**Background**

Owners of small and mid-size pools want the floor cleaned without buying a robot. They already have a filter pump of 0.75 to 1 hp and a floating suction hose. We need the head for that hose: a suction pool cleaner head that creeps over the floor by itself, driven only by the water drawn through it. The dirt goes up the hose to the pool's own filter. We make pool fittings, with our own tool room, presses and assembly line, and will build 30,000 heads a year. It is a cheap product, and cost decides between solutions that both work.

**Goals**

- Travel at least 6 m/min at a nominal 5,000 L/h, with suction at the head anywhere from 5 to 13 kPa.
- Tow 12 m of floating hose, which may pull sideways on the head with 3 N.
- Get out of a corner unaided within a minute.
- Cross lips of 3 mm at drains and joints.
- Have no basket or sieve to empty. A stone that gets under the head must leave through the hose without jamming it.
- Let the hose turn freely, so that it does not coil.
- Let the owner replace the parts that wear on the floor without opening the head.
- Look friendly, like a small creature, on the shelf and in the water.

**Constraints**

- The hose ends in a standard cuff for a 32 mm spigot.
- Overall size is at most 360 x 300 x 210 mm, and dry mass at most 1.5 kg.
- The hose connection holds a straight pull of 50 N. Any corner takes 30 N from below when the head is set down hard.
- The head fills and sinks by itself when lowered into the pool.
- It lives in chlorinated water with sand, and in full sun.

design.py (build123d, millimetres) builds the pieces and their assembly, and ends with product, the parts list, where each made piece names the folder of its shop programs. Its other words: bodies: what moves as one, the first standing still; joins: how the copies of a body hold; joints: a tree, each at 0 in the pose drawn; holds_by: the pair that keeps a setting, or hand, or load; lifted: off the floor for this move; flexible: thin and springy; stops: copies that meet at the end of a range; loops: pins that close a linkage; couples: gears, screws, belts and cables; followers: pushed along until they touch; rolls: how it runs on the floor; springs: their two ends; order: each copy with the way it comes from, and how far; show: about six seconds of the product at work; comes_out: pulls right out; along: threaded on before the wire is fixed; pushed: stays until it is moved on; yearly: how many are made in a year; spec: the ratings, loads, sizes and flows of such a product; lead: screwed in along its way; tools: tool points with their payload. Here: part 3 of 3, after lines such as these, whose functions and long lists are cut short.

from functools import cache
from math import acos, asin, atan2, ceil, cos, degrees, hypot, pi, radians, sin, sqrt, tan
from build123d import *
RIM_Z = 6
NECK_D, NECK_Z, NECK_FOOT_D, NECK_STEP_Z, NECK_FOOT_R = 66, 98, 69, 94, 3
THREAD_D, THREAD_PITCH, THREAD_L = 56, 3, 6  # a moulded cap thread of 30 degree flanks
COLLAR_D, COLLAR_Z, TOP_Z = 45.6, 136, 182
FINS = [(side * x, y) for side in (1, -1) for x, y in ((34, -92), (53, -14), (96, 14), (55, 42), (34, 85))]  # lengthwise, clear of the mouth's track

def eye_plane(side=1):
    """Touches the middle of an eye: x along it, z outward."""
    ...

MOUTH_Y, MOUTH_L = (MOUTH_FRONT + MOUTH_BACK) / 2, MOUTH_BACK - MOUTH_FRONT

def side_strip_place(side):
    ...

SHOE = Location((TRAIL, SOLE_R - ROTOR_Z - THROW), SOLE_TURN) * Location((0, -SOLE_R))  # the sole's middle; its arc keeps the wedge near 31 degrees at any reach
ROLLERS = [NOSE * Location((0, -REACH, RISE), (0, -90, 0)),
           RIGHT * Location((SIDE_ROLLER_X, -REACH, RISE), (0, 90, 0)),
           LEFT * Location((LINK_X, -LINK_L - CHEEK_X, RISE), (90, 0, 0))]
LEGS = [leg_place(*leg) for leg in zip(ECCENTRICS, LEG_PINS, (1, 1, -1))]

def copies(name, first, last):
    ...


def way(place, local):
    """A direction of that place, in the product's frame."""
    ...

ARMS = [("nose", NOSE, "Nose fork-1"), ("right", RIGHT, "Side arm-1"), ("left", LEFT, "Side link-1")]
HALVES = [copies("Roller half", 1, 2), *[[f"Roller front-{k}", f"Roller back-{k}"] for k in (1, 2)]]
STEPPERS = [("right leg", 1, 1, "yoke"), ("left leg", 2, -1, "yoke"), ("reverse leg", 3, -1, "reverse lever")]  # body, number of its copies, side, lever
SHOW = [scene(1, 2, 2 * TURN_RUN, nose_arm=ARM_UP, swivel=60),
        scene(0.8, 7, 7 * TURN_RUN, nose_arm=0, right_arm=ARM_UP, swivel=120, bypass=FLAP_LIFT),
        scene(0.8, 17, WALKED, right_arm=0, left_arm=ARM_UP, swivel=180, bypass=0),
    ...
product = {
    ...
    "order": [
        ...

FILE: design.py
        {"group": "drive", "steps": [
            {"put": ["Housing half right-1"]},
            {"put": ["Bush-1", "Hinge pin-1"], "from": [-1, 0, 0], "travel": 30},
            {"put": ["Flap spring-1"], "from": [-1, 0, 0], "travel": 45},
            {"put": ["Flap-1"], "from": [-1, 0, 0], "travel": 45},
            {"put": ["@wheel"], "from": [-1, 0, 0], "travel": 75},
            {"put": ["@lid"], "from": [-1, 0, 0], "travel": 55},
            {"put": copies("Screw", 10, 11), "from": [-1, 0, 0], "travel": 35},
            {"put": ["@reverse lever"], "from": [0, -1, 0], "travel": 75},
            {"put": ["@yoke"], "path": [[0, 0, 3], [0, -100, 0]]},
            {"put": ["Pivot pin-1"], "from": [-1, 0, 0], "travel": 85},
            *[{"put": [f"@crank {k}"], "from": [side, 0, 0], "travel": 30} for _, k, side, _ in STEPPERS[:2]],
            {"put": copies("Cross pin", 2, 3), "from": [0, 0, 1], "travel": 20},
            {"put": ["Spacer-1"], "from": [-1, 0, 0], "travel": 20},
            {"put": ["@crank 3"], "from": [-1, 0, 0], "travel": 20},
            {"put": ["Worm-1"], "from": [1, 0, 0], "travel": 20},
            {"put": copies("Cross pin", 4, 5), "from": [0, 0, 1], "travel": 20},
            {"put": copies("Lever spring", 1, 2), "from": [0, -1, 0], "travel": 20},
            {"put": ["O-ring-1"], "from": [0, 0, 1], "travel": 10}]},
        {"put": ["@drive"], "from": [0, 0, 1], "travel": 55},
        {"put": copies("Screw", 12, 13), "from": [0, 0, 1], "travel": 95},
        {"put": ["Cam wheel-1"], "from": [1, 0, 0], "travel": 35},
        {"put": ["Cam washer-1"], "from": [1, 0, 0], "travel": 10},
        {"put": ["Screw-14"], "from": [1, 0, 0], "travel": 25},
        {"put": ["Bell-1"], "from": [0, 0, 1], "travel": 90},
        {"put": copies("Screw", 7, 9), "from": [0, 0, -1], "travel": 25},
        *[{"put": [f"Side strip-{k}"], "from": way(side_strip_place(side), (0, -1, 0)), "travel": 15} for k, side in ((1, 1), (2, -1))],
        {"put": ["Back strip-1"], "from": [0, 1, 0], "travel": 60},
        *[step for k, ((name, _, arm), place, (outer, inner)) in enumerate(zip(ARMS, ROLLERS, HALVES)) for step in (
            {"group": f"{name} roller", "steps": [{"put": [inner]}, {"put": [outer], "from": way(place, (0, 0, 1)), "travel": 5}]},
            {"group": f"{name} arm", "steps": [{"put": [arm]}, {"put": [f"@{name} roller"], "from": way(place, (0, 0, 1)) if k else [0, 0, 1], "travel": 30},
                                               {"put": [f"Axle-{k + 1}"], "from": way(place, (0, 0, 1)), "travel": 40}]},
            {"put": [f"@{name} arm"], "from": [0, 0, 1], "travel": 60})],
        {"group": "hood", "steps": [{"put": ["Shell-1"]}, *[{"put": [f"{name}-{k}"], "path": [list(eye_plane(side).z_dir * -18), [0, 0, -70]]} for name in ("Pane rim", "Pane") for k, side in ((1, 1), (2, -1))]]},
        {"put": ["@hood"], "from": [0, 0, 1], "travel": 95},
        {"put": copies("Screw", 1, 6), "from": [0, 0, -1], "travel": 55},
        {"put": copies("Fin", 1, len(FINS)), "from": [0, 0, -1], "travel": 15},
        *[{"put": [f"Shoe-{k}"], "from": way(place * SHOE, (0, -1, 0)), "travel": 20} for (_, k, _, _), place in zip(STEPPERS, LEGS)],
        {"put": ["Thrust washer-1"], "from": [0, 0, 1], "travel": 10},
        {"put": ["Connector-1"], "from": [0, 0, 1], "travel": 10},
        {"put": ["Thrust washer-2"], "from": [0, 0, 1], "travel": 85},
        {"put": ["Ring nut-1"], "path": [[0, 0, 2 * THREAD_PITCH], [0, 0, 85]], "lead": THREAD_PITCH, "at": [0, 0, NECK_Z]},
    ],
    "show": SHOW,
    "tools": [{"on": "Base-1", "at": [0, MOUTH_Y, RIM_Z], "payload_kg": 0}],
    "spec": {
        "size": [350, 300, 200],
        "grams": 1400,
        # 0.13 bar is suction
        "flows": [{"of": "water", "bar": 0.13, "in": [0, MOUTH_Y, RIM_Z + 1], "out": [0, 0, TOP_Z - 2], "open": {"bypass": 0}, "bore": 8}],
        "loads": [{"on": "Connector-1", "newtons": 50, "way": [0, 0, 1]},  # the pull that a hose joint holds
                  *[{"on": halves[0], "newtons": 30, "way": [0, 0, 1]} for halves in HALVES]],  # set down hard on one roller
    },
}
